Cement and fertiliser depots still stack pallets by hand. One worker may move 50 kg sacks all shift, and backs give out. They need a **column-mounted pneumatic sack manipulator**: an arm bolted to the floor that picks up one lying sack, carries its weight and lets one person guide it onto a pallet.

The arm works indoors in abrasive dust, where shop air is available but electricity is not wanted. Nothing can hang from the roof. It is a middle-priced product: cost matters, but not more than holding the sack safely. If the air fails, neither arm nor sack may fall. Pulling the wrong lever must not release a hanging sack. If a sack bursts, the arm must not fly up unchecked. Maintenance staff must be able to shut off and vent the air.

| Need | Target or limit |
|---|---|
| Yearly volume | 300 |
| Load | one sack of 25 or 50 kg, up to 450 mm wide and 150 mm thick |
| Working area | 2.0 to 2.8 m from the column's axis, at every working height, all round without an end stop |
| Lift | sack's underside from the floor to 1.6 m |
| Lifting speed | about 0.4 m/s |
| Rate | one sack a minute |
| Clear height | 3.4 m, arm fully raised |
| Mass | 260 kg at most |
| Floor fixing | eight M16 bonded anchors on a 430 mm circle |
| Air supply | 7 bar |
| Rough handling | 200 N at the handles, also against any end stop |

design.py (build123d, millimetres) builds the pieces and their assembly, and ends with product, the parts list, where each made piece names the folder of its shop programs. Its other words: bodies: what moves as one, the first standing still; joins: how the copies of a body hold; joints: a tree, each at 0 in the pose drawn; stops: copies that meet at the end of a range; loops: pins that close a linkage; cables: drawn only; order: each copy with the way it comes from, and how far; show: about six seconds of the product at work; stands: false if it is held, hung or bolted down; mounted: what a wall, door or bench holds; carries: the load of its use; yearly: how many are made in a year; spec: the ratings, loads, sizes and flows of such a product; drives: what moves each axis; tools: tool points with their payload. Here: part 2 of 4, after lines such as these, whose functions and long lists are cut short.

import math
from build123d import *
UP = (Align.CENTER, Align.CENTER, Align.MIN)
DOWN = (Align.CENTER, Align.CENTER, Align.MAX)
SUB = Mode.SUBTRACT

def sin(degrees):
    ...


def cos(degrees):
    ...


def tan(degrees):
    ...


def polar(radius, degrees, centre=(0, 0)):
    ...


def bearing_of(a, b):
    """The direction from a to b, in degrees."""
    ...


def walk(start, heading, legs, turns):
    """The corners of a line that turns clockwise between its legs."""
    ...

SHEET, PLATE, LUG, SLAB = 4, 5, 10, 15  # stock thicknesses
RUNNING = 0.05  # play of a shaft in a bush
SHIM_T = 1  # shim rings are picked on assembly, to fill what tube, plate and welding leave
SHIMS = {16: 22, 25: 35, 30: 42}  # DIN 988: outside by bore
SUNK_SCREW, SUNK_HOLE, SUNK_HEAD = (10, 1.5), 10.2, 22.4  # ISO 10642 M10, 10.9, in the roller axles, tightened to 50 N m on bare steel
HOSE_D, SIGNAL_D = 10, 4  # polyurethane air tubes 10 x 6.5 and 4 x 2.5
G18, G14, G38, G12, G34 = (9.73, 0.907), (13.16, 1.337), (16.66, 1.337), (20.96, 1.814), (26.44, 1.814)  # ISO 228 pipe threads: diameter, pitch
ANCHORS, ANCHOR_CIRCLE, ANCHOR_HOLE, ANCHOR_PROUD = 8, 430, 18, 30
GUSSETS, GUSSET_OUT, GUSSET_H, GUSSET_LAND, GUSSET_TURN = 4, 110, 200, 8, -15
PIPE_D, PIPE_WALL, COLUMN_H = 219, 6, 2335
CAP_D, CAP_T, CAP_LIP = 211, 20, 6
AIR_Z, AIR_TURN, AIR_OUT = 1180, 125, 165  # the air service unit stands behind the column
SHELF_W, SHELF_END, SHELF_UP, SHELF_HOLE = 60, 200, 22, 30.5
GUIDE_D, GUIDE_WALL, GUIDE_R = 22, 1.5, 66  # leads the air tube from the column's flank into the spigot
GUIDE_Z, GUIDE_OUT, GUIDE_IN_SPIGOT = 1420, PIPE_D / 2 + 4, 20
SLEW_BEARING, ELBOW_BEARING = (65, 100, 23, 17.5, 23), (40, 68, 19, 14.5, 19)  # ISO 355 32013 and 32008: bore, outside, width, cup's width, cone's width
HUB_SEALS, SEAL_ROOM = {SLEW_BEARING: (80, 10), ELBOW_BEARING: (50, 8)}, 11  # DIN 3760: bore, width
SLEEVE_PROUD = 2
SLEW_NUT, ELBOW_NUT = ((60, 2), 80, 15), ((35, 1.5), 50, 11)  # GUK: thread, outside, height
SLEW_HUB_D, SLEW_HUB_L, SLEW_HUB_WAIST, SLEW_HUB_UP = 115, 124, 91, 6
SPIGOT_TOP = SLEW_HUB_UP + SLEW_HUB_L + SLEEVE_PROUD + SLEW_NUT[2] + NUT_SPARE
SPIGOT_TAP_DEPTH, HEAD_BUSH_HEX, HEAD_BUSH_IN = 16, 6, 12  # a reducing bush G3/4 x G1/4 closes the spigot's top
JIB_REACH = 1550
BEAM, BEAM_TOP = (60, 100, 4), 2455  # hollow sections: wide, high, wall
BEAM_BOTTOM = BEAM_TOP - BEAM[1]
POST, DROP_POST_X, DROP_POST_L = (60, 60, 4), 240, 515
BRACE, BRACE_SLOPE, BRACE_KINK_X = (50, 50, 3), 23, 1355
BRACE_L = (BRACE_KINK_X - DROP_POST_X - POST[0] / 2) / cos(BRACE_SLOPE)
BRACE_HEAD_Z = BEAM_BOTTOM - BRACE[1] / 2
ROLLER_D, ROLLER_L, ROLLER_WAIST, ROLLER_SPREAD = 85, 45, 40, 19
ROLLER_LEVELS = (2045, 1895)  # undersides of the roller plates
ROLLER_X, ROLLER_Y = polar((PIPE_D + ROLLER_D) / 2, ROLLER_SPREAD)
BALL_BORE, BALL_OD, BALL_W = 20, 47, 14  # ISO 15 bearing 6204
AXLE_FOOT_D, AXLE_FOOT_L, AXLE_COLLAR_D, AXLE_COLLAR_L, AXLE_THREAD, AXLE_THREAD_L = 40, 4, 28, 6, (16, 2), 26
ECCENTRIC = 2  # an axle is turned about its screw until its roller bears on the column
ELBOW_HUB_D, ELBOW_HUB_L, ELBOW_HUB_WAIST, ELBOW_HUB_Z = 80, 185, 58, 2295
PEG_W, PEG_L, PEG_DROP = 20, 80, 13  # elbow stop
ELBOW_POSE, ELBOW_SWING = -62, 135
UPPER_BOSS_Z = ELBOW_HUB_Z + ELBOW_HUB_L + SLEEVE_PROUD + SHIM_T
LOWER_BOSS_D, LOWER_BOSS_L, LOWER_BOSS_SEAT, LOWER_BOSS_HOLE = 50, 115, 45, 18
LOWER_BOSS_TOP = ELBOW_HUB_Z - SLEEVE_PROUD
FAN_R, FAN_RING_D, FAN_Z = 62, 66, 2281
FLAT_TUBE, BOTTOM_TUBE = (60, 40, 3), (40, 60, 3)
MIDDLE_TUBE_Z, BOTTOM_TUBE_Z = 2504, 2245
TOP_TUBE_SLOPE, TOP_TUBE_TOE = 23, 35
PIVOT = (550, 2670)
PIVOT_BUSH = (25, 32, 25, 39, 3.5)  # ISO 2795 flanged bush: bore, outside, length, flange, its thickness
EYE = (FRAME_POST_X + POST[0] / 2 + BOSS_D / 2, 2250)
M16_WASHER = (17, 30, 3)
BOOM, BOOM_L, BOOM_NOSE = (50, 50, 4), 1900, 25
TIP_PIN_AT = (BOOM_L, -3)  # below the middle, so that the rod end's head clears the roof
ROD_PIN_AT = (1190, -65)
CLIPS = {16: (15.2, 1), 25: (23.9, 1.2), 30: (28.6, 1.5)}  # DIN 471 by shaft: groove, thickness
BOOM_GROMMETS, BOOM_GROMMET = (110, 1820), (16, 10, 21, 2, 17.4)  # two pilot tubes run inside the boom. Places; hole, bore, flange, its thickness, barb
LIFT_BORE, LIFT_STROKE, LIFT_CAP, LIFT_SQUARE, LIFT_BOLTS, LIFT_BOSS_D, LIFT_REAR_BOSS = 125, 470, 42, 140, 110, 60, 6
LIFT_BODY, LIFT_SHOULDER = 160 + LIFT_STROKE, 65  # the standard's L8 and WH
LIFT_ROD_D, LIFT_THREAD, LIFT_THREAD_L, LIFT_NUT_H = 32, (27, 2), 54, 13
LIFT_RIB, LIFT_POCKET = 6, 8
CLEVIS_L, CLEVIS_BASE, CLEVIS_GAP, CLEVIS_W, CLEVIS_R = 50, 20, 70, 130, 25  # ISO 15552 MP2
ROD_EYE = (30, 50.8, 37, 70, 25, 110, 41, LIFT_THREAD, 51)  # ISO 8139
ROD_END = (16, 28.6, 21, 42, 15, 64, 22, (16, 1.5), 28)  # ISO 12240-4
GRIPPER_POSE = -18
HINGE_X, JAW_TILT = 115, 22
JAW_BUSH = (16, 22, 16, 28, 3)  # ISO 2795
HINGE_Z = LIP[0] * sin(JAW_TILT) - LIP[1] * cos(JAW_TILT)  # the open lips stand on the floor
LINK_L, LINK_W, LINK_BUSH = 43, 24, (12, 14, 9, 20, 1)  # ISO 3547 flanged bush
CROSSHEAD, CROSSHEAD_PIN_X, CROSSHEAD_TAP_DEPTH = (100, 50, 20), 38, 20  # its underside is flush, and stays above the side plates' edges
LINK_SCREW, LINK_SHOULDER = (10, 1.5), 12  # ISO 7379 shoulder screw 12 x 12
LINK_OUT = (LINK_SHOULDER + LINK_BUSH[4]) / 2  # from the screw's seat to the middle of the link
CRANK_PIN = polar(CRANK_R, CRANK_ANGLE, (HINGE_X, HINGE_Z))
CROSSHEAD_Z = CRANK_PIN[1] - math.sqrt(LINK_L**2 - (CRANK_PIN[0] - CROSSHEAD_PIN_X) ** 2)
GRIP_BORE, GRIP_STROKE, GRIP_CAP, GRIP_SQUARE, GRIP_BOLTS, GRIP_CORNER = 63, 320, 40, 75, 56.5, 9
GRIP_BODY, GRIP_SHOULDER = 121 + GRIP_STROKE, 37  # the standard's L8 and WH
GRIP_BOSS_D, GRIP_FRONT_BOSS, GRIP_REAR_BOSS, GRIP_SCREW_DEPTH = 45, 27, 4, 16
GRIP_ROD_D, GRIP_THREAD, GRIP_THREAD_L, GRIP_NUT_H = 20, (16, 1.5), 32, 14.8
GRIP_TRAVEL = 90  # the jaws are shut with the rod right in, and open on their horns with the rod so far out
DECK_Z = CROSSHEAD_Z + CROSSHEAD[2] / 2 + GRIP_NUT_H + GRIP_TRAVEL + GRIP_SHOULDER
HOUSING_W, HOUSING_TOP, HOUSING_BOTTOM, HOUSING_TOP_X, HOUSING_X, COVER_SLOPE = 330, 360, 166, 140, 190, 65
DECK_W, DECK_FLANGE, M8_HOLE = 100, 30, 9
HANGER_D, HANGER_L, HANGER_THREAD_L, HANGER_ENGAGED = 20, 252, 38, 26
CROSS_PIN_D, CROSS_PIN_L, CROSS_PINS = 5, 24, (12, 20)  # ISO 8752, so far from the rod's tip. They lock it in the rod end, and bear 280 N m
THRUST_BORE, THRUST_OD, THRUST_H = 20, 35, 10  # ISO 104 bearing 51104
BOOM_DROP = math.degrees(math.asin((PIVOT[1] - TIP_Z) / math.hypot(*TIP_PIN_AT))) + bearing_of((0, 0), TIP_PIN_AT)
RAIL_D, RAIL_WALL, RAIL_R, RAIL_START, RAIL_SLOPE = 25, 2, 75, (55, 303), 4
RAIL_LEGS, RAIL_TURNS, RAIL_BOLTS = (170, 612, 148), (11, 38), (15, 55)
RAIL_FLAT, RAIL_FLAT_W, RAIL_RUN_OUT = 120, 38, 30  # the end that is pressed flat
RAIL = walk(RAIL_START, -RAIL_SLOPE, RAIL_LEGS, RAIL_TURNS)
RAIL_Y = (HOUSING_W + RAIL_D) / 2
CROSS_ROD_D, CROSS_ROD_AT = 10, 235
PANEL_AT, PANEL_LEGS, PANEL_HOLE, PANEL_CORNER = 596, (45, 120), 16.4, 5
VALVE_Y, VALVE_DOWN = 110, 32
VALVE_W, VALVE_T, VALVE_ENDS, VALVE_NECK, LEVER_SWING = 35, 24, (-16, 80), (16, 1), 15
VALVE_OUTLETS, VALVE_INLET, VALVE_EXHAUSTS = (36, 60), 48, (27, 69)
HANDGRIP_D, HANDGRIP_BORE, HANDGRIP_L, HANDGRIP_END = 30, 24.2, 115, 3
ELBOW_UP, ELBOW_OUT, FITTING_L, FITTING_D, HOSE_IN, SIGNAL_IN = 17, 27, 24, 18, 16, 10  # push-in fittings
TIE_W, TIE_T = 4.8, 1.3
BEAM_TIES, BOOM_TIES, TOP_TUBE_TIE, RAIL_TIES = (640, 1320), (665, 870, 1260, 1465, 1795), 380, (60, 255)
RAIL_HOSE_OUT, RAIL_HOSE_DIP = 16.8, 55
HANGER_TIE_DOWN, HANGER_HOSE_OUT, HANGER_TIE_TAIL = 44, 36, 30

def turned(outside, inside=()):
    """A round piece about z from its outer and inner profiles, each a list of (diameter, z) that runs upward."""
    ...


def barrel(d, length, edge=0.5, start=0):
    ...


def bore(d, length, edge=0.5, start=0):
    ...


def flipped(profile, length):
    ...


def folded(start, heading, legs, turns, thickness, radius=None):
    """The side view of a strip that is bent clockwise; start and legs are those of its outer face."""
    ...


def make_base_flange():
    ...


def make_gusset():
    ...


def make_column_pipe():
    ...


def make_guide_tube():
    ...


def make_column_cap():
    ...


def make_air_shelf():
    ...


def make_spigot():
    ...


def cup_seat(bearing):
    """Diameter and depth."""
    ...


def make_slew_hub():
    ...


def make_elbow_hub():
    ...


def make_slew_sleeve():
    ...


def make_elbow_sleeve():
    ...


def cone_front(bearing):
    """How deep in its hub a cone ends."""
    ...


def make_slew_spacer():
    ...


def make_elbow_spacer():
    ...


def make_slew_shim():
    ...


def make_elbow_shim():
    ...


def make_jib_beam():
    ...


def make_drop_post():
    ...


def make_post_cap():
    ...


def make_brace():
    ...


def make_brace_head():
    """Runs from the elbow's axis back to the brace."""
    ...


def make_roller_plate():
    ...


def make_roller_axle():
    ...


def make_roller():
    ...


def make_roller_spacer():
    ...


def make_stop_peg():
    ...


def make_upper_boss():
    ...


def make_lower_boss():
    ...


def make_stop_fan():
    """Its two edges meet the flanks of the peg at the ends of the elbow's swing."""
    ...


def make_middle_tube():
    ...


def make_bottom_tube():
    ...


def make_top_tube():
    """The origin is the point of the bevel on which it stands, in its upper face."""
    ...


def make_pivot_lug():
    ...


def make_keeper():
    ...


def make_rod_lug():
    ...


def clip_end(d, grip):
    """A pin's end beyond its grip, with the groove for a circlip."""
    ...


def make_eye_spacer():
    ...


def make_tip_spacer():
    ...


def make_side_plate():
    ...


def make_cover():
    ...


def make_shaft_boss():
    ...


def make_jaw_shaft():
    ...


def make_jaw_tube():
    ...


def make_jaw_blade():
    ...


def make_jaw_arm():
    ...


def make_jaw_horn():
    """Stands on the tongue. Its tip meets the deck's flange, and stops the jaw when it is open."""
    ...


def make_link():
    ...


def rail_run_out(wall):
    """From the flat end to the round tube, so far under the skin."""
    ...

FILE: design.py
def make_left_rail():
    with BuildPart() as rail:
        with BuildLine(Plane.XZ):
            FilletPolyline((RAIL_FLAT + RAIL_RUN_OUT, 0), *walk((0, 0), 0, RAIL_LEGS, RAIL_TURNS)[1:], radius=RAIL_R)
        with BuildSketch(Plane.YZ.offset(RAIL_FLAT + RAIL_RUN_OUT)):
            Circle(RAIL_D / 2)
            Circle(RAIL_D / 2 - RAIL_WALL, mode=SUB)
        sweep()
        add(rail_run_out(0))
        add(rail_run_out(RAIL_WALL), mode=SUB)
        with BuildSketch(Plane.YZ):
            with Locations((RAIL_D / 2 - RAIL_WALL, 0)):
                RectangleRounded(2 * RAIL_WALL, RAIL_FLAT_W, 0.05)
        extrude(amount=RAIL_FLAT)
        with Locations(*[Plane.XZ.shift_origin((along, 0, 0)) for along in RAIL_BOLTS]):
            Hole(M8_HOLE / 2, RAIL_D)
    return rail.part


def make_right_rail():
    with BuildPart() as rail:
        add(make_left_rail())
        mirror(about=Plane.XZ, mode=Mode.REPLACE)
    return rail.part


def make_cross_rod():
    with BuildPart() as rod:
        Cylinder(CROSS_ROD_D / 2, HOUSING_W)
    return rod.part


def make_valve_plate():
    with BuildPart() as plate:
        extrude(folded((-PANEL_LEGS[0], SHEET / 2), 0, PANEL_LEGS, (90,), SHEET), HOUSING_W / 2, both=True)
        fillet(plate.edges().filter_by(Axis.X).group_by(Axis.Z)[0], PANEL_CORNER)
        with Locations(*[Plane.YZ.shift_origin((0, y, -VALVE_DOWN)) for y in (-VALVE_Y, VALVE_Y)]):
            Hole(PANEL_HOLE / 2, SHEET)
    return plate.part


# ---------------------------------------------------------------- bought: fasteners
def hexagon(across, height, start=0, edge=None):
    edge = across * 0.06 if edge is None else edge
    with BuildPart() as part:
        with BuildSketch(Plane.XY.offset(start)):
            RegularPolygon(across / 2, 6, major_radius=False)
        extrude(amount=height)
        rim = across / cos(30) + 0.2
        add(turned([(across - 0.2, start), (rim, start + edge), (rim, start + height - edge), (across - 0.2, start + height)]), mode=Mode.INTERSECT)
    return part.part


def nut(d, across, height, collar=0):
    with BuildPart() as part:
        add(hexagon(across, height))
        if collar:
            add(turned([(0.94 * across, height), (0.94 * across, height + 0.6 * collar), (0.8 * across, height + collar)]))
        Hole(d / 2)
    return part.part


def washer(hole, d, thickness):
    return turned([(d, 0), (d, thickness)], [(hole, 0), (hole, thickness)])


def shim(d):
    return washer(d, SHIMS[d], SHIM_T)


def shank(d, length):
    return [(d - 1.2, -length), (d, 0.6 - length), (d, 0)]


def socket_screw(outside, key, depth):
    with BuildPart() as screw:
        add(turned(outside))
        with BuildSketch(Plane.XY.offset(outside[-1][1])):
            RegularPolygon(key / 2, 6, major_radius=False)
        extrude(amount=-depth, mode=SUB)
    return screw.part


def cap_screw(d, length, head, key):
    return socket_screw([*shank(d, length), (head, 0), (head, 0.9 * d), (head - 0.2 * d, d)], key, 0.55 * d)


def button_screw(length):
    return socket_screw([*shank(8, length), (14, 0), (14, 0.7), (12.7, 1.8), (9.8, 3.3), (6, 4.4)], 5, 2.6)


def sunk_screw(length):
    d = SUNK_SCREW[0]
    return socket_screw([(d - 2, -length), (d, 1 - length), (d, (d - SUNK_HEAD) / 2), (SUNK_HEAD, 0)], 6, 4.4)


def make_link_screw():
    top = LINK_SHOULDER
    return socket_screw([(8.2, -16), (10, -15), (10, -3), (7.9, -3), (7.9, 0), (12 - RUNNING, 0), (12 - RUNNING, top), (18, top), (18, top + 7.3), (16.6, top + 8)], 6, 4.9)


def ring_nut(thread, d, height):
    with BuildPart() as ring:
        add(turned(barrel(d, height, 1), [(thread[0], 0), (thread[0], height)]))
        with PolarLocations(d / 2, 4):
            Box(5, 5, 3 * height, mode=SUB)
    return ring.part


def make_cross_pin():
    return turned(barrel(CROSS_PIN_D, CROSS_PIN_L, 0.5), [(CROSS_PIN_D - 2, 0), (CROSS_PIN_D - 2, CROSS_PIN_L)])  # as it sits, with its slit closed


def circlip(d):
    groove, thickness = CLIPS[d]
    width = 1 + d / 18
    with BuildPart() as clip:
        with BuildSketch():
            with Locations((0, width / 4)):
                Circle(groove / 2 + width)
            with Locations(*[(side * 1.7 * width, -groove / 2 - 0.85 * width) for side in (-1, 1)]):
                Circle(width)
                Circle(0.4 * width, mode=SUB)
            Circle(groove / 2, mode=SUB)
            Rectangle(1.75 * width, d, align=(Align.CENTER, Align.MAX), mode=SUB)
        extrude(amount=thickness)
    return clip.part


# ---------------------------------------------------------------- bought: bearings, bushes, seals
# By bearing: corner radius, rollers, their diameter, slope of the cup's race, slope of their axes, where these meet, how far from there they lie
TAPERS = {SLEW_BEARING: (1.5, 26, 8.5, 17, 15.44, -139.5, 156.3), ELBOW_BEARING: (1, 22, 6.6, 13.86, 12.36, -114.3, 126.2)}


def taper_cup(bearing):
    (_, d, _, width, _), (corner, _, _, slope, _, apex, _) = bearing, TAPERS[bearing]
    with BuildPart() as cup:
        add(turned([(d, 0), (d, width)], [(2 * (z - apex) * tan(slope) + 0.08, z) for z in (0, width)]))
        fillet(cup.edges().filter_by(GeomType.CIRCLE).group_by(Axis.Z)[0].sort_by(SortBy.RADIUS)[-1], corner)
    return cup.part


def taper_cone(bearing):
    """With its rollers and their cage."""
    (hole, d, back, _, width), (corner, count, roller, slope, lean, apex, middle) = bearing, TAPERS[bearing]
    half, length, low, high = slope - lean, 0.68 * width, back - 0.87 * width, back - 0.19 * width
    small, large = (2 * (z - apex) * tan(lean - half) + 0.1 for z in (low, high))
    cage = [((hole + d) / 2 + 0.4 * roller + end * 0.82 * width * tan(lean), (low + high) / 2 + end * 0.41 * width) for end in (-1, 1)]
    with BuildPart() as cone:
        add(turned(cage, [(across - 0.24 * roller, z) for across, z in cage]))
        with Locations(*[Rot(0, 0, 360 * k / count) * Pos(0, 0, apex) * Rot(0, lean, 0) * Pos(0, 0, middle) for k in range(count)]):
            Cone((middle - length / 2) * tan(half), (middle + length / 2) * tan(half), length)
        add(turned([(small + 0.24 * roller, back - width), (small + 0.24 * roller, low), (small, low), (large, high), (large + 0.7 * roller, high), (large + 0.7 * roller, back)],
                   [(hole, back - width), (hole, back)]))
        fillet(cone.edges().filter_by(GeomType.CIRCLE).group_by(Axis.Z)[-1].sort_by(SortBy.RADIUS)[0], corner)
    return cone.part


def hub_seal(bearing):
    """The air side lies on z = 0."""
    (lip, width), d = HUB_SEALS[bearing], bearing[1]
    return turned([(d - 1.2, 0), (d, 0.8), (d, width - 0.8), (d - 1.2, width), (d - 5, width), (d - 5, 2.2), (lip + 5, 2.2), (lip + 6, 7.6)],
                  [(lip + 3.5, 0), (lip + 3.3, 2.2), (lip, 5.5), (lip, 6), (lip + 3.6, 7.6)])


def make_roller_bearing_inner():
    return washer(BALL_BORE, 28.6, BALL_W)


def make_roller_bearing_outer():
    return turned(barrel(BALL_OD, BALL_W, 0.3), [(39, 0), (39, 0.3), (28.7, 0.3), (28.7, BALL_W - 0.3), (39, BALL_W - 0.3), (39, BALL_W)])


def flanged_bush(hole, d, length, flange, thickness):
    foot, edge = thickness - length, min((d - hole) / 8, 0.5)
    return turned([(d - 2 * edge, foot), (d, foot + edge), (d, 0), (flange, 0), (flange, thickness)], bore(hole, length, edge, foot))


def wrapped_bush(hole, d, length):
    return turned(barrel(d, length, 0.3), [(hole, 0), (hole, length)])


THRUST_WASHER, THRUST_BALL, THRUST_BALLS, THRUST_CIRCLE = 3.2, 5.56, 13, (THRUST_BORE + THRUST_OD) / 2


def make_thrust_housing_washer():
    with BuildPart() as ring:
        add(washer(THRUST_BORE + 1, THRUST_OD, THRUST_WASHER))
        with Locations((0, 0, THRUST_H / 2 + 0.06)):
            Torus(THRUST_CIRCLE / 2, 0.52 * THRUST_BALL, mode=SUB)
    return ring.part


def make_thrust_shaft_washer():
    """With the balls and their cage."""
    with BuildPart() as ring:
        add(washer(THRUST_BORE, THRUST_OD, THRUST_WASHER))
        with Locations((0, 0, THRUST_H / 2)):
            add(Pos(0, 0, -0.8) * washer(THRUST_CIRCLE - 6.5, THRUST_CIRCLE + 6.5, 1.6))
            with PolarLocations(THRUST_CIRCLE / 2, THRUST_BALLS):
                Sphere(THRUST_BALL / 2)
    return ring.part


def rod_end_body(hole, ball, ball_w, eye, eye_w, length, across, thread, thread_l):
    """The ball's centre is the origin, its bore runs along y, the shank points down."""
    with BuildPart() as body:
        with Locations(Plane.XZ):
            Cylinder(eye / 2, eye_w)
        fillet(body.edges().filter_by(GeomType.CIRCLE), 0.15 * eye_w)
        add(turned([(across - 0.5, -length), (across - 0.5, -0.65 * eye), (0.9 * eye_w, -0.42 * eye)]))
        add(hexagon(across, length / 7, -length))
        with Locations((0, 0, -length)):
            Cylinder(thread[0] / 2, thread_l, align=UP, mode=SUB)
        Sphere(ball / 2 + 0.03, mode=SUB)
    return body.part


def make_rod_end():
    """Once the jam nut is tight, its shank is drilled through in line with the hanger rod's two holes."""
    with BuildPart() as body:
        add(rod_end_body(*ROD_END))
        with Locations(*[Location((0, 0, HANGER_ENGAGED - ROD_END[5] - down), (0, 0, GRIPPER_POSE - ELBOW_POSE)) * Rot(90, 0, 0) for down in CROSS_PINS]):
            Hole(CROSS_PIN_D / 2, ROD_END[6])
    return body.part


def rod_end_ball(hole, ball, ball_w, *rest):
    with BuildPart() as part:
        Sphere(ball / 2)
        Box(2 * ball, 2 * ball, ball_w, mode=Mode.INTERSECT)
        Hole(hole / 2)
    return part.part


# ---------------------------------------------------------------- bought: cylinders
def lobed_barrel(bore_d, wall, bolts, lobe):
    """A drawn barrel with a lobe for each corner screw."""
    with BuildSketch() as section:
        Circle(bore_d / 2 + wall)
        for turn in (45, 135):
            SlotCenterToCenter(bolts * math.sqrt(2), lobe, rotation=turn)
        Circle(bore_d / 2, mode=SUB)
    return section.sketch


def cylinder_cap(square, corner, length, start):
    with BuildPart() as cap:
        with BuildSketch(Plane.XY.offset(start)):
            RectangleRounded(square, square, corner)
        extrude(amount=length)
    return cap.part


def port(thread, depth=12):
    """A tapped port below z = 0."""
    return turned([(thread[0], -depth), (thread[0], 1)])


# The rear port faces the boom; the front cap is turned half round, so that its port lies underneath
LIFT_PORTS = [Plane((side * LIFT_SQUARE / 2, 0, z), (0, 1, 0), (side, 0, 0)).location for side, z in ((-1, LIFT_CAP / 2), (1, LIFT_BODY - LIFT_CAP / 2))]
CAP_SCREW_D, CAP_SCREW_HEAD, CAP_SCREW_IN = 18, 14, 24


def make_lift_rear_cap():
    with BuildPart() as cap:
        add(cylinder_cap(LIFT_SQUARE, 12, LIFT_CAP, 0))
        Cylinder(LIFT_BOSS_D / 2 - 0.05, LIFT_REAR_BOSS, align=DOWN)
        add(LIFT_PORTS[0] * port(G12), mode=SUB)
        with Locations(LIFT_PORTS[0]):
            Cylinder(6, LIFT_SQUARE / 2, align=DOWN, mode=SUB)
        with Locations((0, 0, LIFT_CAP)):
            Hole(20, LIFT_CAP - 10)
        with GridLocations(LIFT_BOLTS, LIFT_BOLTS, 2, 2):
            Hole(6, 20)
    return cap.part


def make_lift_barrel():
    with BuildPart() as tube:
        extrude(Pos(0, 0, LIFT_CAP) * lobed_barrel(LIFT_BORE, 4, LIFT_BOLTS, 24), LIFT_BODY - 2 * LIFT_CAP)
        with Locations((0, 0, LIFT_BODY - LIFT_CAP)):
            with GridLocations(LIFT_BOLTS, LIFT_BOLTS, 2, 2):
                Hole(6, CAP_SCREW_IN + 4)
    return tube.part


def make_lift_front_cap():
    with BuildPart() as cap:
        add(cylinder_cap(LIFT_SQUARE, 12, LIFT_CAP, LIFT_BODY - LIFT_CAP))
        with BuildSketch(Plane.XY.offset(LIFT_BODY)):  # the pockets between the ribs
            RectangleRounded(LIFT_SQUARE - 2 * LIFT_RIB, LIFT_SQUARE - 2 * LIFT_RIB, LIFT_RIB)
            Circle(LIFT_BOSS_D / 2 + LIFT_RIB, mode=SUB)
            with GridLocations(LIFT_BOLTS, LIFT_BOLTS, 2, 2):
                Circle(CAP_SCREW_D / 2 + LIFT_RIB, mode=SUB)
            for turn in range(0, 180, 45):
                Rectangle(2 * LIFT_SQUARE, LIFT_RIB, rotation=turn, mode=SUB)
        extrude(amount=-LIFT_POCKET, mode=SUB)
        add(turned([(LIFT_BOSS_D, LIFT_BODY), (LIFT_BOSS_D, LIFT_BODY + 30), (LIFT_BOSS_D - 10, LIFT_BODY + 42)]))
        Hole(LIFT_ROD_D / 2 + 0.05, 2 * LIFT_BODY)
        add(LIFT_PORTS[1] * port(G12), mode=SUB)
        with Locations(LIFT_PORTS[1]):
            Cylinder(6, LIFT_SQUARE / 2, align=DOWN, mode=SUB)
        with Locations((0, 0, LIFT_BODY - LIFT_CAP)):
            Hole(22, LIFT_CAP - 10)
        with Locations((0, 0, LIFT_BODY)):
            with GridLocations(LIFT_BOLTS, LIFT_BOLTS, 2, 2):
                CounterBoreHole(6.25, CAP_SCREW_D / 2 + 0.25, CAP_SCREW_HEAD, LIFT_CAP)
    return cap.part


def make_lift_cap_screw():
    """The head ends flush with the cap, on z = 0."""
    return socket_screw([*[(d, z - CAP_SCREW_HEAD) for d, z in shank(12, LIFT_CAP - CAP_SCREW_HEAD + CAP_SCREW_IN)], (CAP_SCREW_D, -CAP_SCREW_HEAD), (CAP_SCREW_D, -1),
          (CAP_SCREW_D - 2, 0)], 10, 7)


def make_lift_rod():
    piston, shoulder = LIFT_BODY - LIFT_CAP - LIFT_STROKE, LIFT_BODY + LIFT_SHOULDER
    return turned([(LIFT_BORE - 0.2, LIFT_CAP), (LIFT_BORE - 0.2, piston), (LIFT_ROD_D, piston), (LIFT_ROD_D, shoulder),
                   (LIFT_THREAD[0], shoulder), (LIFT_THREAD[0], shoulder + LIFT_THREAD_L - 1.5), (LIFT_THREAD[0] - 3, shoulder + LIFT_THREAD_L)])


def make_clevis():
    """The pin's axis is y; the base bears on the cylinder at +z."""
    with BuildPart() as clevis:
        with BuildSketch(Plane.XZ):
            Circle(CLEVIS_R)
            Rectangle(2 * CLEVIS_R, CLEVIS_L, align=(Align.CENTER, Align.MIN))
            Circle(PIVOT_BUSH[0] / 2, mode=SUB)
        extrude(amount=CLEVIS_W / 2, both=True)
        Box(CLEVIS_W, CLEVIS_GAP, 2 * CLEVIS_L, mode=SUB)
        add(cylinder_cap(LIFT_SQUARE, 12, CLEVIS_BASE, CLEVIS_L - CLEVIS_BASE))
        with GridLocations(LIFT_BOLTS, LIFT_BOLTS, 2, 2):
            Hole(6.75, CLEVIS_L)
        with Locations((0, 0, CLEVIS_L)):
            Hole(LIFT_BOSS_D / 2, LIFT_REAR_BOSS + 1)
    return clevis.part


def make_clevis_pin():
    end = clip_end(PIVOT_BUSH[0], CLEVIS_W / 2)
    return turned(flipped(end, 0) + end)


# The front port closes the jaws, and lies in the covers' slot. The rear cap is turned a quarter round, and its port opens them
GRIP_PORTS = [Plane((-GRIP_SQUARE / 2, 0, GRIP_CAP / 2), (0, 0, 1), (-1, 0, 0)).location,
              Plane((0, GRIP_SQUARE / 2, GRIP_BODY - GRIP_CAP / 2), (0, 0, -1), (0, 1, 0)).location]
GRIP_WALL, GRIP_PAD, GRIP_CUSHION_D, GRIP_CUSHION_L, GRIP_PASSAGE = 5, 26, 28, 28, 9


def grip_section():
    return lobed_barrel(GRIP_BORE, GRIP_WALL, GRIP_BOLTS, 2 * GRIP_CORNER)


def grip_cap(start, place):
    """It carries the barrel's lobes on, and has a pad for its port."""
    with BuildPart() as cap:
        with BuildSketch(Plane.XY.offset(start)):
            add(grip_section())
            Circle(GRIP_BORE / 2 + 1)
        extrude(amount=GRIP_CAP)
        with Locations(place):
            Box(GRIP_PAD, GRIP_PAD, GRIP_SQUARE / 4, align=DOWN)
            Cylinder(GRIP_PASSAGE / 2, GRIP_SQUARE / 2, align=DOWN, mode=SUB)
        add(place * port(G38), mode=SUB)
    return cap.part


def make_grip_front_cap():
    with BuildPart() as cap:
        add(grip_cap(0, GRIP_PORTS[0]))
        add(turned([(GRIP_BOSS_D - 2, -GRIP_FRONT_BOSS), (GRIP_BOSS_D, 1 - GRIP_FRONT_BOSS), (GRIP_BOSS_D, 0)]))
        Hole(GRIP_ROD_D / 2 + 0.05)
        with GridLocations(GRIP_BOLTS, GRIP_BOLTS, 2, 2):
            Hole(4, GRIP_SCREW_DEPTH)
        with Locations((0, 0, GRIP_CAP)):
            Hole(GRIP_CUSHION_D / 2, GRIP_CUSHION_L)
    return cap.part


def make_grip_barrel():
    with BuildPart() as tube:
        extrude(Pos(0, 0, GRIP_CAP) * grip_section(), GRIP_BODY - 2 * GRIP_CAP)
    return tube.part


def make_grip_rear_cap():
    with BuildPart() as cap:
        add(grip_cap(GRIP_BODY - GRIP_CAP, GRIP_PORTS[1]))
        add(turned([(GRIP_BOSS_D - 0.1, GRIP_BODY), *barrel(GRIP_BOSS_D - 0.1, GRIP_REAR_BOSS, 0.5, GRIP_BODY)[2:]]))
        with Locations((0, 0, GRIP_BODY)):
            with GridLocations(GRIP_BOLTS, GRIP_BOLTS, 2, 2):
                Hole(4, GRIP_SCREW_DEPTH)
        with Locations((0, 0, GRIP_BODY - GRIP_CAP)):
            Hole(GRIP_CUSHION_D / 2, GRIP_CUSHION_L)
    return cap.part


def make_grip_rod():
    """Drawn right in."""
    d, tip, piston, top = GRIP_THREAD[0], -GRIP_SHOULDER - GRIP_THREAD_L, GRIP_CAP + GRIP_STROKE, GRIP_BODY - GRIP_CAP
    return turned([(d - 2, tip), (d, tip + 1), (d, -GRIP_SHOULDER), (GRIP_ROD_D, -GRIP_SHOULDER), (GRIP_ROD_D, piston), (GRIP_BORE - 0.2, piston), (GRIP_BORE - 0.2, top)])


# ---------------------------------------------------------------- bought: air parts
THREAD_IN = 8  # length of a fitting's thread


def threaded_foot(thread, across, height=6):
    with BuildPart() as foot:
        add(hexagon(across, height, edge=0.6))
        add(turned([(thread[0] - 1.6, -THREAD_IN), (thread[0], 0.8 - THREAD_IN), (thread[0], 0)]))
    return foot.part


def socket(start):
    """The room for a tube whose end lies at start."""
    return turned([(HOSE_D + 0.2, start), (HOSE_D + 0.2, start + HOSE_IN + 1)])


def collet(length):
    return turned([(FITTING_D, 0), (FITTING_D, length - 4), (FITTING_D - 5, length - 3), (FITTING_D - 5, length - 1.5), (FITTING_D - 2, length - 1.5),
          (FITTING_D - 2, length)])


def push_in_elbow(thread, across):
    """Screws down into a port; the tube comes from +x."""
    outlet = Location((0, 0, ELBOW_UP), (0, 90, 0))
    with BuildPart() as elbow:
        add(threaded_foot(thread, across))
        add(turned([(FITTING_D - 2, 6), (FITTING_D + 1, 7), (FITTING_D + 1, ELBOW_UP + 9.5), (FITTING_D - 2, ELBOW_UP + 11)]))
        add(outlet * collet(ELBOW_OUT))
        add(outlet * socket(ELBOW_OUT - HOSE_IN), mode=SUB)
        Hole(3.5, ELBOW_UP + 3)
        with Locations(outlet):
            Cylinder(3, ELBOW_OUT, align=UP, mode=SUB)
    return elbow.part


def signal_socket(body, place, length):
    """Gives a fitting a push-in socket for a signal tube, along the z axis of place."""
    with BuildPart() as fitting:
        add(body)
        add(place * turned([(9, length - SIGNAL_IN), (9, length - 3), (7, length - 2.5), (7, length - 1), (8, length - 1), (8, length)]))
        with Locations(place * Pos(0, 0, length)):
            Cylinder(SIGNAL_D / 2 + 0.1, SIGNAL_IN, align=DOWN, mode=SUB)
            Cylinder(1.2, length, align=DOWN, mode=SUB)
    return fitting.part


def valve_elbow(thread, across, height):
    """An elbow with a valve in its head, and the setting screw on top."""
    with BuildPart() as elbow:
        add(push_in_elbow(thread, across))
        add(turned([(FITTING_D - 2, ELBOW_UP + 9), (FITTING_D - 2, height - 8), (10, height - 7), (10, height - 4), (6, height - 4), (6, height)]))
    return elbow.part


def branch(height, turn):
    """The axis of a socket or button on a fitting's side, turned so far from +x."""
    return Rot(0, 0, turn) * Location((0, 0, height), (0, 90, 0))


BRANCH_L, PILOT_UP, BUTTON_UP, JAW_CHECK_H, SET_VALVE_H = 13.5, 31.5, 40.5, 45, 55
HOLDING_PILOT, JAW_CHECK_PILOT, RELEASE_PILOT, PILOT_OUTLET = branch(PILOT_UP, 25), branch(PILOT_UP, 35), branch(PILOT_UP, 90), branch(11, 0)
TEE_BRANCH = Rot(-90, 0, 0)


def piloted(body, pilot, button_turn):
    """Gives a valve its pilot's socket, and the button that opens it by hand."""
    with BuildPart() as valve:
        add(body)
        add(branch(BUTTON_UP, button_turn) * turned(barrel(6, 10, 0.5, 5)))
    return signal_socket(valve.part, pilot, BRANCH_L)


def make_holding_valve():
    return piloted(valve_elbow(G14, 17, SET_VALVE_H), HOLDING_PILOT, -40)


def make_jaw_check_valve():
    """Both sockets and the button stand up through the covers' slot, and it has nothing to set."""
    with BuildPart() as body:
        add(push_in_elbow(G38, 19))
        add(turned(barrel(FITTING_D - 2, JAW_CHECK_H - ELBOW_UP - 8, 0.5, ELBOW_UP + 8)))
    return piloted(body.part, JAW_CHECK_PILOT, 0)


def make_release_valve():
    return piloted(valve_elbow(G38, 19, SET_VALVE_H), RELEASE_PILOT, 180)


def make_lift_throttle():
    return valve_elbow(G14, 17, SET_VALVE_H)


def make_pilot_elbow():
    with BuildPart() as elbow:
        add(threaded_foot(G14, 14, 5))
        add(turned(barrel(10, 13, 0.5, 4)))
        Hole(1.5, 12)
    return signal_socket(elbow.part, PILOT_OUTLET, BRANCH_L)


PILOT_TEE_PORTS = [Rot(0, 0, 0), Rot(180, 0, 0), Rot(0, 90, 0)]  # up, down, branch


def make_pilot_tee():
    with BuildPart() as core:
        Box(10, 10, 10)
    tee = core.part
    for place in PILOT_TEE_PORTS:
        tee = signal_socket(tee, place, BRANCH_L)
    return tee


PORT_TEE_W, PORT_TEE_H = 28, 36
PORT_TEE_PORTS = [Pos(0, 0, PORT_TEE_H), Plane((PORT_TEE_W / 2, 0, 16), (0, 0, 1), (1, 0, 0)).location]


def make_port_tee():
    with BuildPart() as tee:
        Box(PORT_TEE_W, PORT_TEE_W, PORT_TEE_H, align=UP)
        chamfer(tee.edges().filter_by(Axis.Z), 2)
        add(threaded_foot(G12, 24))
        for place in PORT_TEE_PORTS:
            add(place * port(G14, 10), mode=SUB)
        Hole(3.5)
        with Locations(PORT_TEE_PORTS[1]):
            Cylinder(2, PORT_TEE_W / 2, align=DOWN, mode=SUB)
    return tee.part


INTERLOCK_BODY, INTERLOCK_MOUTH = (20, 24, 40), 16
INTERLOCK_PORTS = [branch(z, 0) for z in (18, 34)]  # from the supply; to the jaws' valves


def make_interlock_valve():
    """Its foot is the sensing port."""
    top = 6 + INTERLOCK_BODY[2]
    with BuildPart() as body:
        with Locations((0, 0, 6)):
            Box(*INTERLOCK_BODY, align=UP)
        chamfer(body.edges().filter_by(Axis.Z), 2)
        add(threaded_foot(G14, 17))
        add(turned([(12, top), (12, top + 4), (6, top + 4), (6, top + 10)]))  # lock nut and setting screw
        Hole(2, 10)
    valve = body.part
    for place in INTERLOCK_PORTS:
        valve = signal_socket(valve, place, INTERLOCK_MOUTH)
    return valve


def make_inlet_fitting():
    with BuildPart() as fitting:
        add(threaded_foot(G14, 19))
        add(collet(FITTING_L))
        add(socket(FITTING_L - HOSE_IN), mode=SUB)
        Hole(3.5)
    return fitting.part


def make_union():
    with BuildPart() as union:
        for end in (Rot(0, 0, 0), Rot(180, 0, 0)):
            add(end * collet(HOSE_IN + 2))
            add(end * socket(2), mode=SUB)
        Hole(3.5)
    return union.part


def make_signal_tee():
    return signal_socket(make_union(), TEE_BRANCH, BRANCH_L)


Y_SPREAD, Y_HALF = 9.5, 19


def make_y_piece():
    with BuildPart() as piece:
        with BuildSketch(Plane.XY.offset(-6)):
            SlotCenterToCenter(2 * Y_SPREAD, FITTING_D + 0.6)
        extrude(amount=12)
        for end in (Rot(180, 0, 0), Pos(-Y_SPREAD, 0), Pos(Y_SPREAD, 0)):
            add(end * collet(Y_HALF))
            add(end * socket(Y_HALF - HOSE_IN), mode=SUB)
            add(end * turned([(7, 0), (7, Y_HALF)]), mode=SUB)
        Box(2 * Y_SPREAD + 7, 7, 4, mode=SUB)
    return piece.part


def silencer(thread, across):
    with BuildPart() as part:
        add(threaded_foot(thread, across, 4))
        add(turned([(across - 3, 4), (across - 5, 7)]))
        Hole(thread[0] / 4, 2 * THREAD_IN)
        add(turned([(thread[0] / 2 + 1, 5), (thread[0] / 2 + 1, 7)]))  # the sintered disc
    return part.part


def make_breather():
    return silencer(G12, 24)


def make_opening_throttle():
    with BuildPart() as throttle:
        add(threaded_foot(G18, 13, 5))
        add(turned([(12, 5), (12, 18), (9, 19), (9, 22), (4, 22), (4, 24), (10, 24), (10, 29)]))  # sintered sleeve, lock nut, needle, knob
        Hole(2, 2 * THREAD_IN)
    return throttle.part


def make_head_bush():
    with BuildPart() as bush:
        add(hexagon(32, HEAD_BUSH_HEX, edge=1))
        add(turned([(G34[0] - 2, -HEAD_BUSH_IN), (G34[0], 1 - HEAD_BUSH_IN), (G34[0], 0)]))
        Hole(G14[0] / 2)
    return bush.part


ROTARY_HEX, ROTARY_BODY, ROTARY_OUTLET, ROTARY_REACH = 6, 34, 32, 34

def make_rotary_stud():
    with BuildPart() as part:
        add(threaded_foot(G14, 22, ROTARY_HEX))
        add(turned([(14, ROTARY_HEX), (14, ROTARY_HEX + 14), (17, ROTARY_HEX + 14), (17, ROTARY_HEX + 18)]))
        Hole(3.5)
    return part.part


def make_rotary_body():
    outlet = Location((0, 0, ROTARY_OUTLET), (0, 90, 0))
    top = ROTARY_HEX + ROTARY_BODY + 3
    with BuildPart() as body:
        add(turned(barrel(24, top - ROTARY_HEX - 0.2, 1, ROTARY_HEX + 0.2)))
        add(outlet * collet(ROTARY_REACH))
        add(turned([(14.1, ROTARY_HEX), (14.1, ROTARY_HEX + 13.95), (17.1, ROTARY_HEX + 13.95), (17.1, ROTARY_HEX + 18.05), (8, ROTARY_HEX + 18.05),
              (8, ROTARY_OUTLET + 4)]), mode=SUB)
        add(outlet * socket(ROTARY_REACH - HOSE_IN), mode=SUB)
        with Locations(outlet):
            Cylinder(3, ROTARY_REACH, align=UP, mode=SUB)
    return body.part


def valve_port(along, side):
    """A port in a hand valve's flank; an elbow in it points away from the panel."""
    return Plane((along, side * VALVE_W / 2, -VALVE_T / 2), (0, 0, -1), (0, side, 0)).location


VALVE_PORTS = [(valve_port(x, -1), G14) for x in VALVE_OUTLETS] + [(valve_port(VALVE_INLET, 1), G14)] + [(valve_port(x, 1), G18) for x in VALVE_EXHAUSTS]
VALVE_NECK_L, LEVER_PIVOT, LEVER_STEM, LEVER_THREAD, KNOB_START = 10, 4, 18, (6, 1), 10


def hand_valve():
    """Its neck goes through the panel along +z."""
    with BuildPart() as valve:
        with Locations((VALVE_ENDS[0], 0, 0)):
            Box(VALVE_ENDS[1] - VALVE_ENDS[0], VALVE_W, VALVE_T, align=(Align.MIN, Align.CENTER, Align.MAX))
        chamfer(valve.edges().filter_by(Axis.Z), 2)
        Cylinder(VALVE_NECK[0] / 2, VALVE_NECK_L, align=UP)
        with Locations((0, 0, LEVER_PIVOT)):
            Sphere(5.55, mode=SUB)
            Cylinder(((VALVE_NECK_L - LEVER_PIVOT) * sin(LEVER_SWING) + 3) / cos(LEVER_SWING), VALVE_NECK_L, align=UP, mode=SUB)
        for place, thread in VALVE_PORTS:
            add(place * port(thread, 10), mode=SUB)
    return valve.part


def valve_lever():
    with BuildPart() as lever:
        Sphere(5.5)
        Cylinder(LEVER_THREAD[0] / 2, LEVER_STEM, align=UP)
    return lever.part


def make_lever_knob():
    outside = [(12, KNOB_START), (15, KNOB_START + 1), (14, 16), (9, 24), (9, 28), (13, 34), (17, 58), (16, 64), (11, 67)]
    return turned(outside, [(LEVER_THREAD[0], KNOB_START), (LEVER_THREAD[0], LEVER_STEM + 2), (0, LEVER_STEM + 2), (0, outside[-1][1])])


REGULATOR_W, REGULATOR_NECK = 50, (30, 1.5)
REGULATOR_PORTS = [Plane((0, side * REGULATOR_W / 2, 0), (0, 0, 1), (0, side, 0)).location for side in (-1, 1)]
DUMP_L, DUMP_STEM, FUSE_L = 36, 18, 36


def make_regulator():
    with BuildPart() as unit:
        Box(REGULATOR_W, REGULATOR_W, 2 * SHELF_UP)
        chamfer(unit.edges().filter_by(Axis.Z), 6)
        add(turned([(8, -118), (8, -104), (28, -100), (40, -88), (40, -32), (46, -32), (46, -SHELF_UP)]))  # bowl and drain
        add(turned([(REGULATOR_NECK[0], SHELF_UP), (REGULATOR_NECK[0], SHELF_UP + 14), (27, SHELF_UP + 14), (27, SHELF_UP + 44), (23, SHELF_UP + 48)]))  # neck and knob
        add(Rot(0, 90, 0) * turned([(14, REGULATOR_W / 2), (14, REGULATOR_W / 2 + 8), (40, REGULATOR_W / 2 + 8), (40, REGULATOR_W / 2 + 28), (36, REGULATOR_W / 2 + 28), (36, REGULATOR_W / 2 + 26)]))  # gauge
        for place in REGULATOR_PORTS:
            add(place * port(G14, 10), mode=SUB)
        with Locations(Plane.XZ):
            Hole(3.5, REGULATOR_W)
    return unit.part


def inline_body(thread, across, length):
    """Male below, female above."""
    with BuildPart() as body:
        add(threaded_foot(thread, across, length))
        add(Pos(0, 0, length) * port(thread, 10), mode=SUB)
        Hole(3.5)
    return body.part


def make_speed_fuse():
    return inline_body(G12, 27, FUSE_L)


DUMP_AXIS = Rot(0, 0, -90) * Location((11, 0, DUMP_STEM), (0, 90, 0))


def make_dump_valve():
    with BuildPart() as valve:
        add(inline_body(G14, 22, DUMP_L))
        add(DUMP_AXIS * turned([(14, -4), (14, 4), (6, 4), (6, 9), (9, 9), (9, 12)]))
    return valve.part


def make_dump_handle():
    with BuildPart() as handle:
        add(turned(barrel(14, 11, 1, 4.1)))
        with Locations((6, 0, 11)):
            Box(32, 5, 6)
        add(turned([(6.1, 4), (6.1, 8.95), (9.1, 8.95), (9.1, 12.05)]), mode=SUB)
    return handle.part


def make_grommet():
    seat = GUIDE_D - 2 * GUIDE_WALL + 0.4
    return turned([(seat - 2, -10), (seat, -8), (seat, 0), (GUIDE_D + 1, 0), (GUIDE_D, 2.5)], [(HOSE_D + 0.5, -10), (HOSE_D + 0.5, 2.5)])


def make_boom_grommet():
    """The wall's outer face lies on z = 0."""
    (hole, inside, flange, lip, barb), wall = BOOM_GROMMET, BOOM[2]
    return turned([(hole - 1, -wall - lip), (barb, -wall), (hole, -wall), (hole, 0), (flange, 0), *barrel(flange, lip, 0.6)[2:]], bore(inside, wall + 2 * lip, 0.6, -wall - lip))


def make_handgrip():
    """The rail's end lies on z = 0."""
    mouth = HANDGRIP_END - HANDGRIP_L
    return turned([(HANDGRIP_D + 3, mouth), (HANDGRIP_D + 3, mouth + 3), (HANDGRIP_D - 1, mouth + 5), (HANDGRIP_D, -HANDGRIP_L / 2), (HANDGRIP_D, -4),
          (HANDGRIP_D + 1, -3), (HANDGRIP_D + 1, 1), (HANDGRIP_D - 3, HANDGRIP_END)],
                  [(HANDGRIP_BORE, mouth), (HANDGRIP_BORE, 0), (0, 0), (0, HANDGRIP_END)])


def cable_tie(inside, head, tail=0):
    with BuildPart() as tie:
        with BuildSketch():
            offset(inside, TIE_T)
            with Locations(head):
                Rectangle(6, 8, align=(Align.MIN, Align.CENTER))
                Rectangle(6 + tail, TIE_T, align=(Align.MIN, Align.CENTER))
            add(inside, mode=SUB)
        extrude(amount=TIE_W / 2, both=True)
    return tie.part


def box_tie(section, hoses):
    """Round a hollow section and the tubes that lie side by side on its top."""
    x, y, crown = section[0] / 2, section[1] / 2, hoses * HOSE_D / 2 - 1.5
    with BuildSketch() as inside:
        Polygon((-x, -y), (x, -y), (x, y), (crown, y + HOSE_D + 0.3), (-crown, y + HOSE_D + 0.3), (-x, y), align=None)
        fillet(inside.vertices(), 4.5)
    return cable_tie(inside.sketch, (x, y - 8))


def round_tie(d, hose_out, tail=0):
    """Round a bar and the two tubes that lie side by side at a distance from its axis."""
    reach = hose_out - HOSE_D / 2
    with BuildSketch() as inside:
        with Locations((-reach / 2, 0)):
            SlotCenterToCenter(reach, d)
    return cable_tie(inside.sketch, (d / 2 + 0.1, 0), tail)


def make_tube_tie():
    """Round two air tubes and a pilot tube alone, drawn a little into them."""
    with BuildSketch() as inside:
        Polygon((0, -HOSE_D / 2), (0, HOSE_D / 2), (-SIGNAL_D / 2, 0), align=None)
        offset(amount=HOSE_D / 2 - 0.3)
    return cable_tie(inside.sketch, (HOSE_D / 2, 0))


# ---------------------------------------------------------------- frames of the links
WORLD = Location()
AIR = Location((0, 0, AIR_Z), (0, 0, AIR_TURN))
FRAME = Location((JIB_REACH, 0, 0), (0, 0, ELBOW_POSE))
TOP_TUBE = FRAME * Location((TOP_TUBE_TOE, 0, MIDDLE_TUBE_Z + FLAT_TUBE[1] / 2), (0, -TOP_TUBE_SLOPE, 0))
ARM = FRAME * Location((PIVOT[0], 0, PIVOT[1]), (0, BOOM_DROP, 0))
TIP = ARM * Pos(TIP_PIN_AT[0], 0, TIP_PIN_AT[1])
ROD_REACH, ROD_OFFSET = math.hypot(*ROD_PIN_AT), bearing_of((0, 0), ROD_PIN_AT)
ROD_PIN_POINT = polar(ROD_REACH, ROD_OFFSET - BOOM_DROP, PIVOT)
CLEVIS = FRAME * Location((EYE[0], 0, EYE[1]), (0, 90 - bearing_of(EYE, ROD_PIN_POINT), 0))
LIFT = CLEVIS * Pos(0, 0, CLEVIS_L)
LIFT_CLOSED = CLEVIS_L + LIFT_BODY + LIFT_SHOULDER + LIFT_NUT_H + ROD_EYE[5]
LIFT_OUT = math.dist(EYE, ROD_PIN_POINT) - LIFT_CLOSED
LIFT_ROD = LIFT * Pos(0, 0, LIFT_OUT)
PORT_TEE, SPEED_FUSE = (LIFT * place for place in LIFT_PORTS)
HOLDING_VALVE, INTERLOCK = PORT_TEE * PORT_TEE_PORTS[0] * Rot(0, 0, -50), PORT_TEE * PORT_TEE_PORTS[1]
BOOM_HOLES = [ARM * Location((x, 0, -BOOM[1] / 2), (180, 0, 0)) for x in BOOM_GROMMETS]
HANGER = Location(TIP.position, (0, 0, ELBOW_POSE))
GRIPPER = Location((TIP.position.X, TIP.position.Y, 0), (0, 0, GRIPPER_POSE))
GRIP = GRIPPER * Pos(0, 0, DECK_Z)
SWIVEL = GRIP * Pos(0, 0, GRIP_BODY)
GRIP_ROD = GRIP * Pos(0, 0, -GRIP_TRAVEL)
JAW_CHECK, RELEASE_VALVE = (GRIP * place for place in GRIP_PORTS)
PILOT_TEE = GRIP * Pos(-45, GRIP_SQUARE / 2 + PILOT_UP, GRIP_BODY - GRIP_CAP / 2)
HALVES = [GRIPPER, GRIPPER * Rot(0, 0, 180)]
HINGES = [half * Pos(HINGE_X, 0, HINGE_Z) for half in HALVES]
JAWS = [hinge * Rot(0, JAW_TILT, 0) for hinge in HINGES]
LINKS = [half * Location((CROSSHEAD_PIN_X, side * (CROSSHEAD[1] / 2 + LINK_OUT), CROSSHEAD_Z), (0, -bearing_of((CROSSHEAD_PIN_X, CROSSHEAD_Z), CRANK_PIN), 0))
         for half in HALVES for side in (-1, 1)]
RAIL_ROOT = GRIPPER * Location((RAIL_START[0], 0, RAIL_START[1]), (0, RAIL_SLOPE, 0))
RUN = GRIPPER * Location((RAIL[1][0], 0, RAIL[1][1]), (0, RAIL_SLOPE + RAIL_TURNS[0], 0))
RAIL_END = GRIPPER * Location((RAIL[3][0], 0, RAIL[3][1]), (0, 90 + RAIL_SLOPE + sum(RAIL_TURNS), 0))
PANEL = RUN * Pos(PANEL_AT, 0)
JAW_VALVE, LIFT_VALVE = (PANEL * Location((-SHEET, y, -VALVE_DOWN), (0, 90, 0)) for y in (-VALVE_Y, VALVE_Y))
LEVERS = [valve * Pos(0, 0, LEVER_PIVOT) for valve in (JAW_VALVE, LIFT_VALVE)]
JAW_ELBOWS = [JAW_VALVE * VALVE_PORTS[k][0] * Rot(0, 0, turn) for k, turn in ((0, 0), (1, 0), (2, 90))]
LIFT_THROTTLE, PILOT_ELBOW, LIFT_INLET = (LIFT_VALVE * VALVE_PORTS[k][0] * Rot(0, 0, turn) for k, turn in ((0, 0), (1, 0), (2, 20)))
*SILENCERS, OPENING_THROTTLE = [valve * place for valve in (LIFT_VALVE, JAW_VALVE) for place, _ in VALVE_PORTS[3:]]
AXLES = [Location((ROLLER_X, side * ROLLER_Y, z), (180, 0, -side * (ROLLER_SPREAD + 90))) for z in ROLLER_LEVELS for side in (-1, 1)]
HUB_ENDS = [Pos(0, 0, COLUMN_H + SLEW_HUB_UP), Location((0, 0, COLUMN_H + SLEW_HUB_UP + SLEW_HUB_L), (180, 0, 0)),
            Pos(JIB_REACH, 0, ELBOW_HUB_Z), Location((JIB_REACH, 0, ELBOW_HUB_Z + ELBOW_HUB_L), (180, 0, 0))]  # z points into the hub
SLEW_ENDS, ELBOW_ENDS = HUB_ENDS[:2], HUB_ENDS[2:]
BOOM_PIN = FRAME * Pos(PIVOT[0], 0, PIVOT[1])
HEAD_BUSH = Pos(0, 0, COLUMN_H + SPIGOT_TOP)
ROTARY, HEAD_INLET = HEAD_BUSH * Pos(0, 0, HEAD_BUSH_HEX), HEAD_BUSH * Location((0, 0, -HEAD_BUSH_IN), (180, 0, 0))
REGULATOR = AIR * Pos(AIR_OUT, 0)
DUMP, AIR_OUTLET = (REGULATOR * place for place in REGULATOR_PORTS)
GUIDE = Location((0, 0, GUIDE_Z), (0, 0, AIR_TURN))
GROMMET = GUIDE * Location((GUIDE_OUT, 0, 0), (0, 90, 0))
FLIP = Rot(180, 0, 0)
ACROSS = Plane.YZ.location


def facing(y, side, x=0, z=0):
    """A place at side * y whose z axis points to that side."""
    return Location((x, side * y, z), (-90 * side, 0, 0))


def upright(y, thickness, x=0, z=0):
    """Stands a flat piece in an xz plane, its middle at y."""
    return Location((x, y + thickness / 2, z), (90, 0, 0))


def square(pitch, z=0):
    return [Pos(x * pitch / 2, y * pitch / 2, z) for x in (-1, 1) for y in (-1, 1)]


SIDES = (-1, 1)
ANCHOR_PLACES = [Pos(*polar(ANCHOR_CIRCLE / 2, GUSSET_TURN + 360 * (k + 0.5) / ANCHORS), SLAB) for k in range(ANCHORS)]
UNIONS = [HANGER * Plane((28, y, z), (0, -0.8, 0.55), (-0.2, -0.55, -0.8)).location for y, z in ((-76, -298), (-60, -312))]
SIGNAL_TEE = TOP_TUBE * Location((TOP_TUBE_TIE - 100, 0, FITTING_D / 2 + 3), (0, 90, 0))
Y_PIECE = PANEL * Location((-122, 138, -14), (0, 92, 0)) * Rot(0, 0, 90)
RAIL_TIE_PLACES = [RUN * Location((x, side * RAIL_Y, 0), (90 - side * (90 - RAIL_HOSE_DIP), 0, 0)) * ACROSS for side in SIDES for x in RAIL_TIES]
TUBE_TIE_PLACES = [GRIPPER * Pos(83, 158, 437) * Rot(0, 0, 8) * Rot(0, 142, 0) * Rot(0, 0, -90), PANEL * Location((-285, 150, -17), (0, 0, -14)) * ACROSS * Rot(0, 0, 180)]
ROD_PIN_PLACE = ARM * Pos(ROD_PIN_AT[0], 0, ROD_PIN_AT[1])
HANGER_TIE = HANGER * Location((0, 0, -HANGER_TIE_DOWN), (0, 0, 90))

if __name__ == "__main__":
    anchor, plain_washer, anchor_nut = turned(barrel(16, SLAB + ANCHOR_PROUD, 0.6)), washer(*M16_WASHER), nut(16, 24, 14.8)
    gusset, post_cap, roller_plate, axle, roller, roller_spacer = make_gusset(), make_post_cap(), make_roller_plate(), make_roller_axle(), make_roller(), make_roller_spacer()
    slew_cup, slew_cone, slew_seal, slew_sleeve = taper_cup(SLEW_BEARING), taper_cone(SLEW_BEARING), hub_seal(SLEW_BEARING), make_slew_sleeve()
    elbow_cup, elbow_cone, elbow_seal, elbow_sleeve = taper_cup(ELBOW_BEARING), taper_cone(ELBOW_BEARING), hub_seal(ELBOW_BEARING), make_elbow_sleeve()
    elbow_shim, keeper, jam_nut, cross_pin = make_elbow_shim(), make_keeper(), nut(ROD_END[7][0], 24, 8), make_cross_pin()
    inner, outer, lock_nut, axle_screw = make_roller_bearing_inner(), make_roller_bearing_outer(), nut(16, 24, 14.8, 4.8), sunk_screw(25)
    pivot_lug, rod_lug, pivot_bush, eye_spacer, tip_spacer = make_pivot_lug(), make_rod_lug(), flanged_bush(*PIVOT_BUSH), make_eye_spacer(), make_tip_spacer()
    lift_screw, clevis_screw, clip = make_lift_cap_screw(), cap_screw(12, 35, 18, 10), circlip(PIVOT_BUSH[0])
    swivel_screw, deck_screw = button_screw(40), cap_screw(8, 16, 13, 6)
    side_plate, cover, shaft_boss, jaw_shaft, set_screw = make_side_plate(), make_cover(), make_shaft_boss(), make_jaw_shaft(), socket_screw(shank(6, 8), 3, 3)
    jaw_tube, blade, jaw_arm, horn, jaw_bush = make_jaw_tube(), make_jaw_blade(), make_jaw_arm(), make_jaw_horn(), flanged_bush(*JAW_BUSH)
    link, link_bush, link_screw, link_nut = make_link(), flanged_bush(*LINK_BUSH), make_link_screw(), nut(10, 16, 5)
    handgrip, rail_screw, rail_nut = make_handgrip(), button_screw(20), nut(8, 13, 6.8, 2.4)
    valve, lever, knob, valve_nut, valve_silencer = hand_valve(), valve_lever(), make_lever_knob(), nut(VALVE_NECK[0], 19, 4), silencer(G18, 12)
    elbow, inlet_fitting, union, boom_grommet = push_in_elbow(G14, 17), make_inlet_fitting(), make_union(), make_boom_grommet()
    beam_tie, boom_tie, rail_tie, tube_tie = box_tie(BEAM, 1), box_tie(BOOM, 2), round_tie(RAIL_D, RAIL_HOSE_OUT), make_tube_tie()
    roller_bearings = [place * Pos(0, 0, AXLE_COLLAR_L + z) for place in AXLES for z in (0, ROLLER_L - BALL_W)]
    valves = (JAW_VALVE, LIFT_VALVE)

    assembly = Compound(children=[
        Rot(0, 0, GUSSET_TURN + 180 / ANCHORS) * make_base_flange(),  # Base flange-1
        *[Rot(0, 0, GUSSET_TURN + 360 * k / GUSSETS) * upright(0, LUG, PIPE_D / 2, SLAB) * gusset for k in range(GUSSETS)],  # Gusset
        Location((0, 0, SLAB), (0, 0, AIR_TURN)) * make_column_pipe(),  # Column pipe-1
        GUIDE * make_guide_tube(),  # Guide tube-1
        Pos(0, 0, COLUMN_H - CAP_T) * make_column_cap(),  # Column cap-1
        Pos(0, 0, COLUMN_H) * make_spigot(),  # Spigot-1
        *[place * Pos(0, 0, -SLAB) * anchor for place in ANCHOR_PLACES],  # Anchor
        *[place * plain_washer for place in ANCHOR_PLACES],  # Washer
        *[place * Pos(0, 0, M16_WASHER[2]) * anchor_nut for place in ANCHOR_PLACES],  # Anchor nut
        AIR * Pos(0, 0, SHELF_UP) * make_air_shelf(),  # Air shelf-1
        REGULATOR * make_regulator(),  # Filter regulator-1
        REGULATOR * Pos(0, 0, SHELF_UP + PLATE) * nut(REGULATOR_NECK[0], 36, 6),  # Regulator nut-1
        DUMP * make_dump_valve(),  # Dump valve-1
        DUMP * DUMP_AXIS * Rot(0, 0, 180) * make_dump_handle(),  # Dump handle-1
        DUMP * Pos(0, 0, DUMP_L) * inlet_fitting,  # Inlet fitting-1
        AIR_OUTLET * elbow,  # Elbow fitting-1
        GROMMET * make_grommet(),  # Grommet-1
        HEAD_BUSH * make_head_bush(),  # Head bush-1
        HEAD_INLET * inlet_fitting,  # Inlet fitting-2
        ROTARY * make_rotary_stud(),  # Rotary stud-1
        ROTARY * make_rotary_body(),  # Rotary body-1

        HUB_ENDS[0] * make_slew_hub(),  # Slew hub-1
        HUB_ENDS[2] * make_elbow_hub(),  # Elbow hub-1
        Pos(0, 0, BEAM_TOP - BEAM[1] / 2) * make_jib_beam(),  # Jib beam-1
        Location((DROP_POST_X, 0, BEAM_BOTTOM), (0, 90, 0)) * make_drop_post(),  # Drop post-1
        Pos(DROP_POST_X, 0, BEAM_BOTTOM - DROP_POST_L - SHEET) * post_cap,  # Post cap-1
        Location((BRACE_KINK_X, 0, BRACE_HEAD_Z), (0, -BRACE_SLOPE, 0)) * Pos(-BRACE_L, 0) * make_brace(),  # Brace-1
        Location((JIB_REACH, 0, BRACE_HEAD_Z), (0, 0, 180)) * make_brace_head(),  # Brace head-1
        Pos(JIB_REACH + (ELBOW_HUB_D + PEG_W) / 2, 0, ELBOW_HUB_Z - PEG_DROP) * make_stop_peg(),  # Stop peg-1
        *[Pos(0, 0, z) * roller_plate for z in ROLLER_LEVELS],  # Roller plate
        *[place * axle for place in AXLES],  # Roller axle
        *[place * Pos(0, 0, AXLE_COLLAR_L) * roller for place in AXLES],  # Roller
        *[place * inner for place in roller_bearings],  # Roller bearing inner
        *[place * outer for place in roller_bearings],  # Roller bearing outer
        *[place * Pos(0, 0, AXLE_COLLAR_L + BALL_W) * roller_spacer for place in AXLES],  # Roller spacer
        *[place * Pos(0, 0, AXLE_COLLAR_L + ROLLER_L) * plain_washer for place in AXLES],  # Washer
        *[place * Pos(0, 0, AXLE_COLLAR_L + ROLLER_L + M16_WASHER[2]) * lock_nut for place in AXLES],  # Lock nut
        *[place * Pos(ECCENTRIC, 0, -LUG) * FLIP * axle_screw for place in AXLES],  # Axle screw
        *[end * Pos(0, 0, cup_seat(SLEW_BEARING)[1]) * FLIP * slew_cup for end in SLEW_ENDS],  # Slew cup
        *[end * Pos(0, 0, cup_seat(SLEW_BEARING)[1]) * FLIP * slew_cone for end in SLEW_ENDS],  # Slew cone
        *[end * slew_seal for end in SLEW_ENDS],  # Slew seal
        SLEW_ENDS[0] * Pos(0, 0, cone_front(SLEW_BEARING)) * make_slew_spacer(),  # Slew spacer-1
        SLEW_ENDS[1] * Pos(0, 0, cone_front(SLEW_BEARING)) * make_slew_shim(),  # Slew shim-1
        *[end * Pos(0, 0, SEAL_ROOM) * FLIP * slew_sleeve for end in SLEW_ENDS],  # Slew sleeve
        SLEW_ENDS[1] * FLIP * Pos(0, 0, SLEEVE_PROUD) * ring_nut(*SLEW_NUT),  # Slew nut-1
        *[end * Pos(0, 0, cup_seat(ELBOW_BEARING)[1]) * FLIP * elbow_cup for end in ELBOW_ENDS],  # Elbow cup
        *[end * Pos(0, 0, cup_seat(ELBOW_BEARING)[1]) * FLIP * elbow_cone for end in ELBOW_ENDS],  # Elbow cone
        *[end * elbow_seal for end in ELBOW_ENDS],  # Elbow seal
        ELBOW_ENDS[0] * Pos(0, 0, cone_front(ELBOW_BEARING)) * make_elbow_spacer(),  # Elbow spacer-1
        ELBOW_ENDS[1] * Pos(0, 0, cone_front(ELBOW_BEARING)) * elbow_shim,  # Elbow shim-1
        *[end * Pos(0, 0, SEAL_ROOM) * FLIP * elbow_sleeve for end in ELBOW_ENDS],  # Elbow sleeve
        *[Pos(x, 0, BEAM_TOP - BEAM[1] / 2) * ACROSS * beam_tie for x in BEAM_TIES],  # Beam tie

        FRAME * Pos(0, 0, UPPER_BOSS_Z) * make_upper_boss(),  # Upper boss-1
        FRAME * Pos(0, 0, LOWER_BOSS_TOP - LOWER_BOSS_L) * make_lower_boss(),  # Lower boss-1
        FRAME * Pos(0, 0, FAN_Z) * make_stop_fan(),  # Stop fan-1
        FRAME * Pos(0, 0, MIDDLE_TUBE_Z) * make_middle_tube(),  # Middle tube-1
        FRAME * Pos(0, 0, BOTTOM_TUBE_Z) * make_bottom_tube(),  # Bottom tube-1
        TOP_TUBE * make_top_tube(),  # Top tube-1
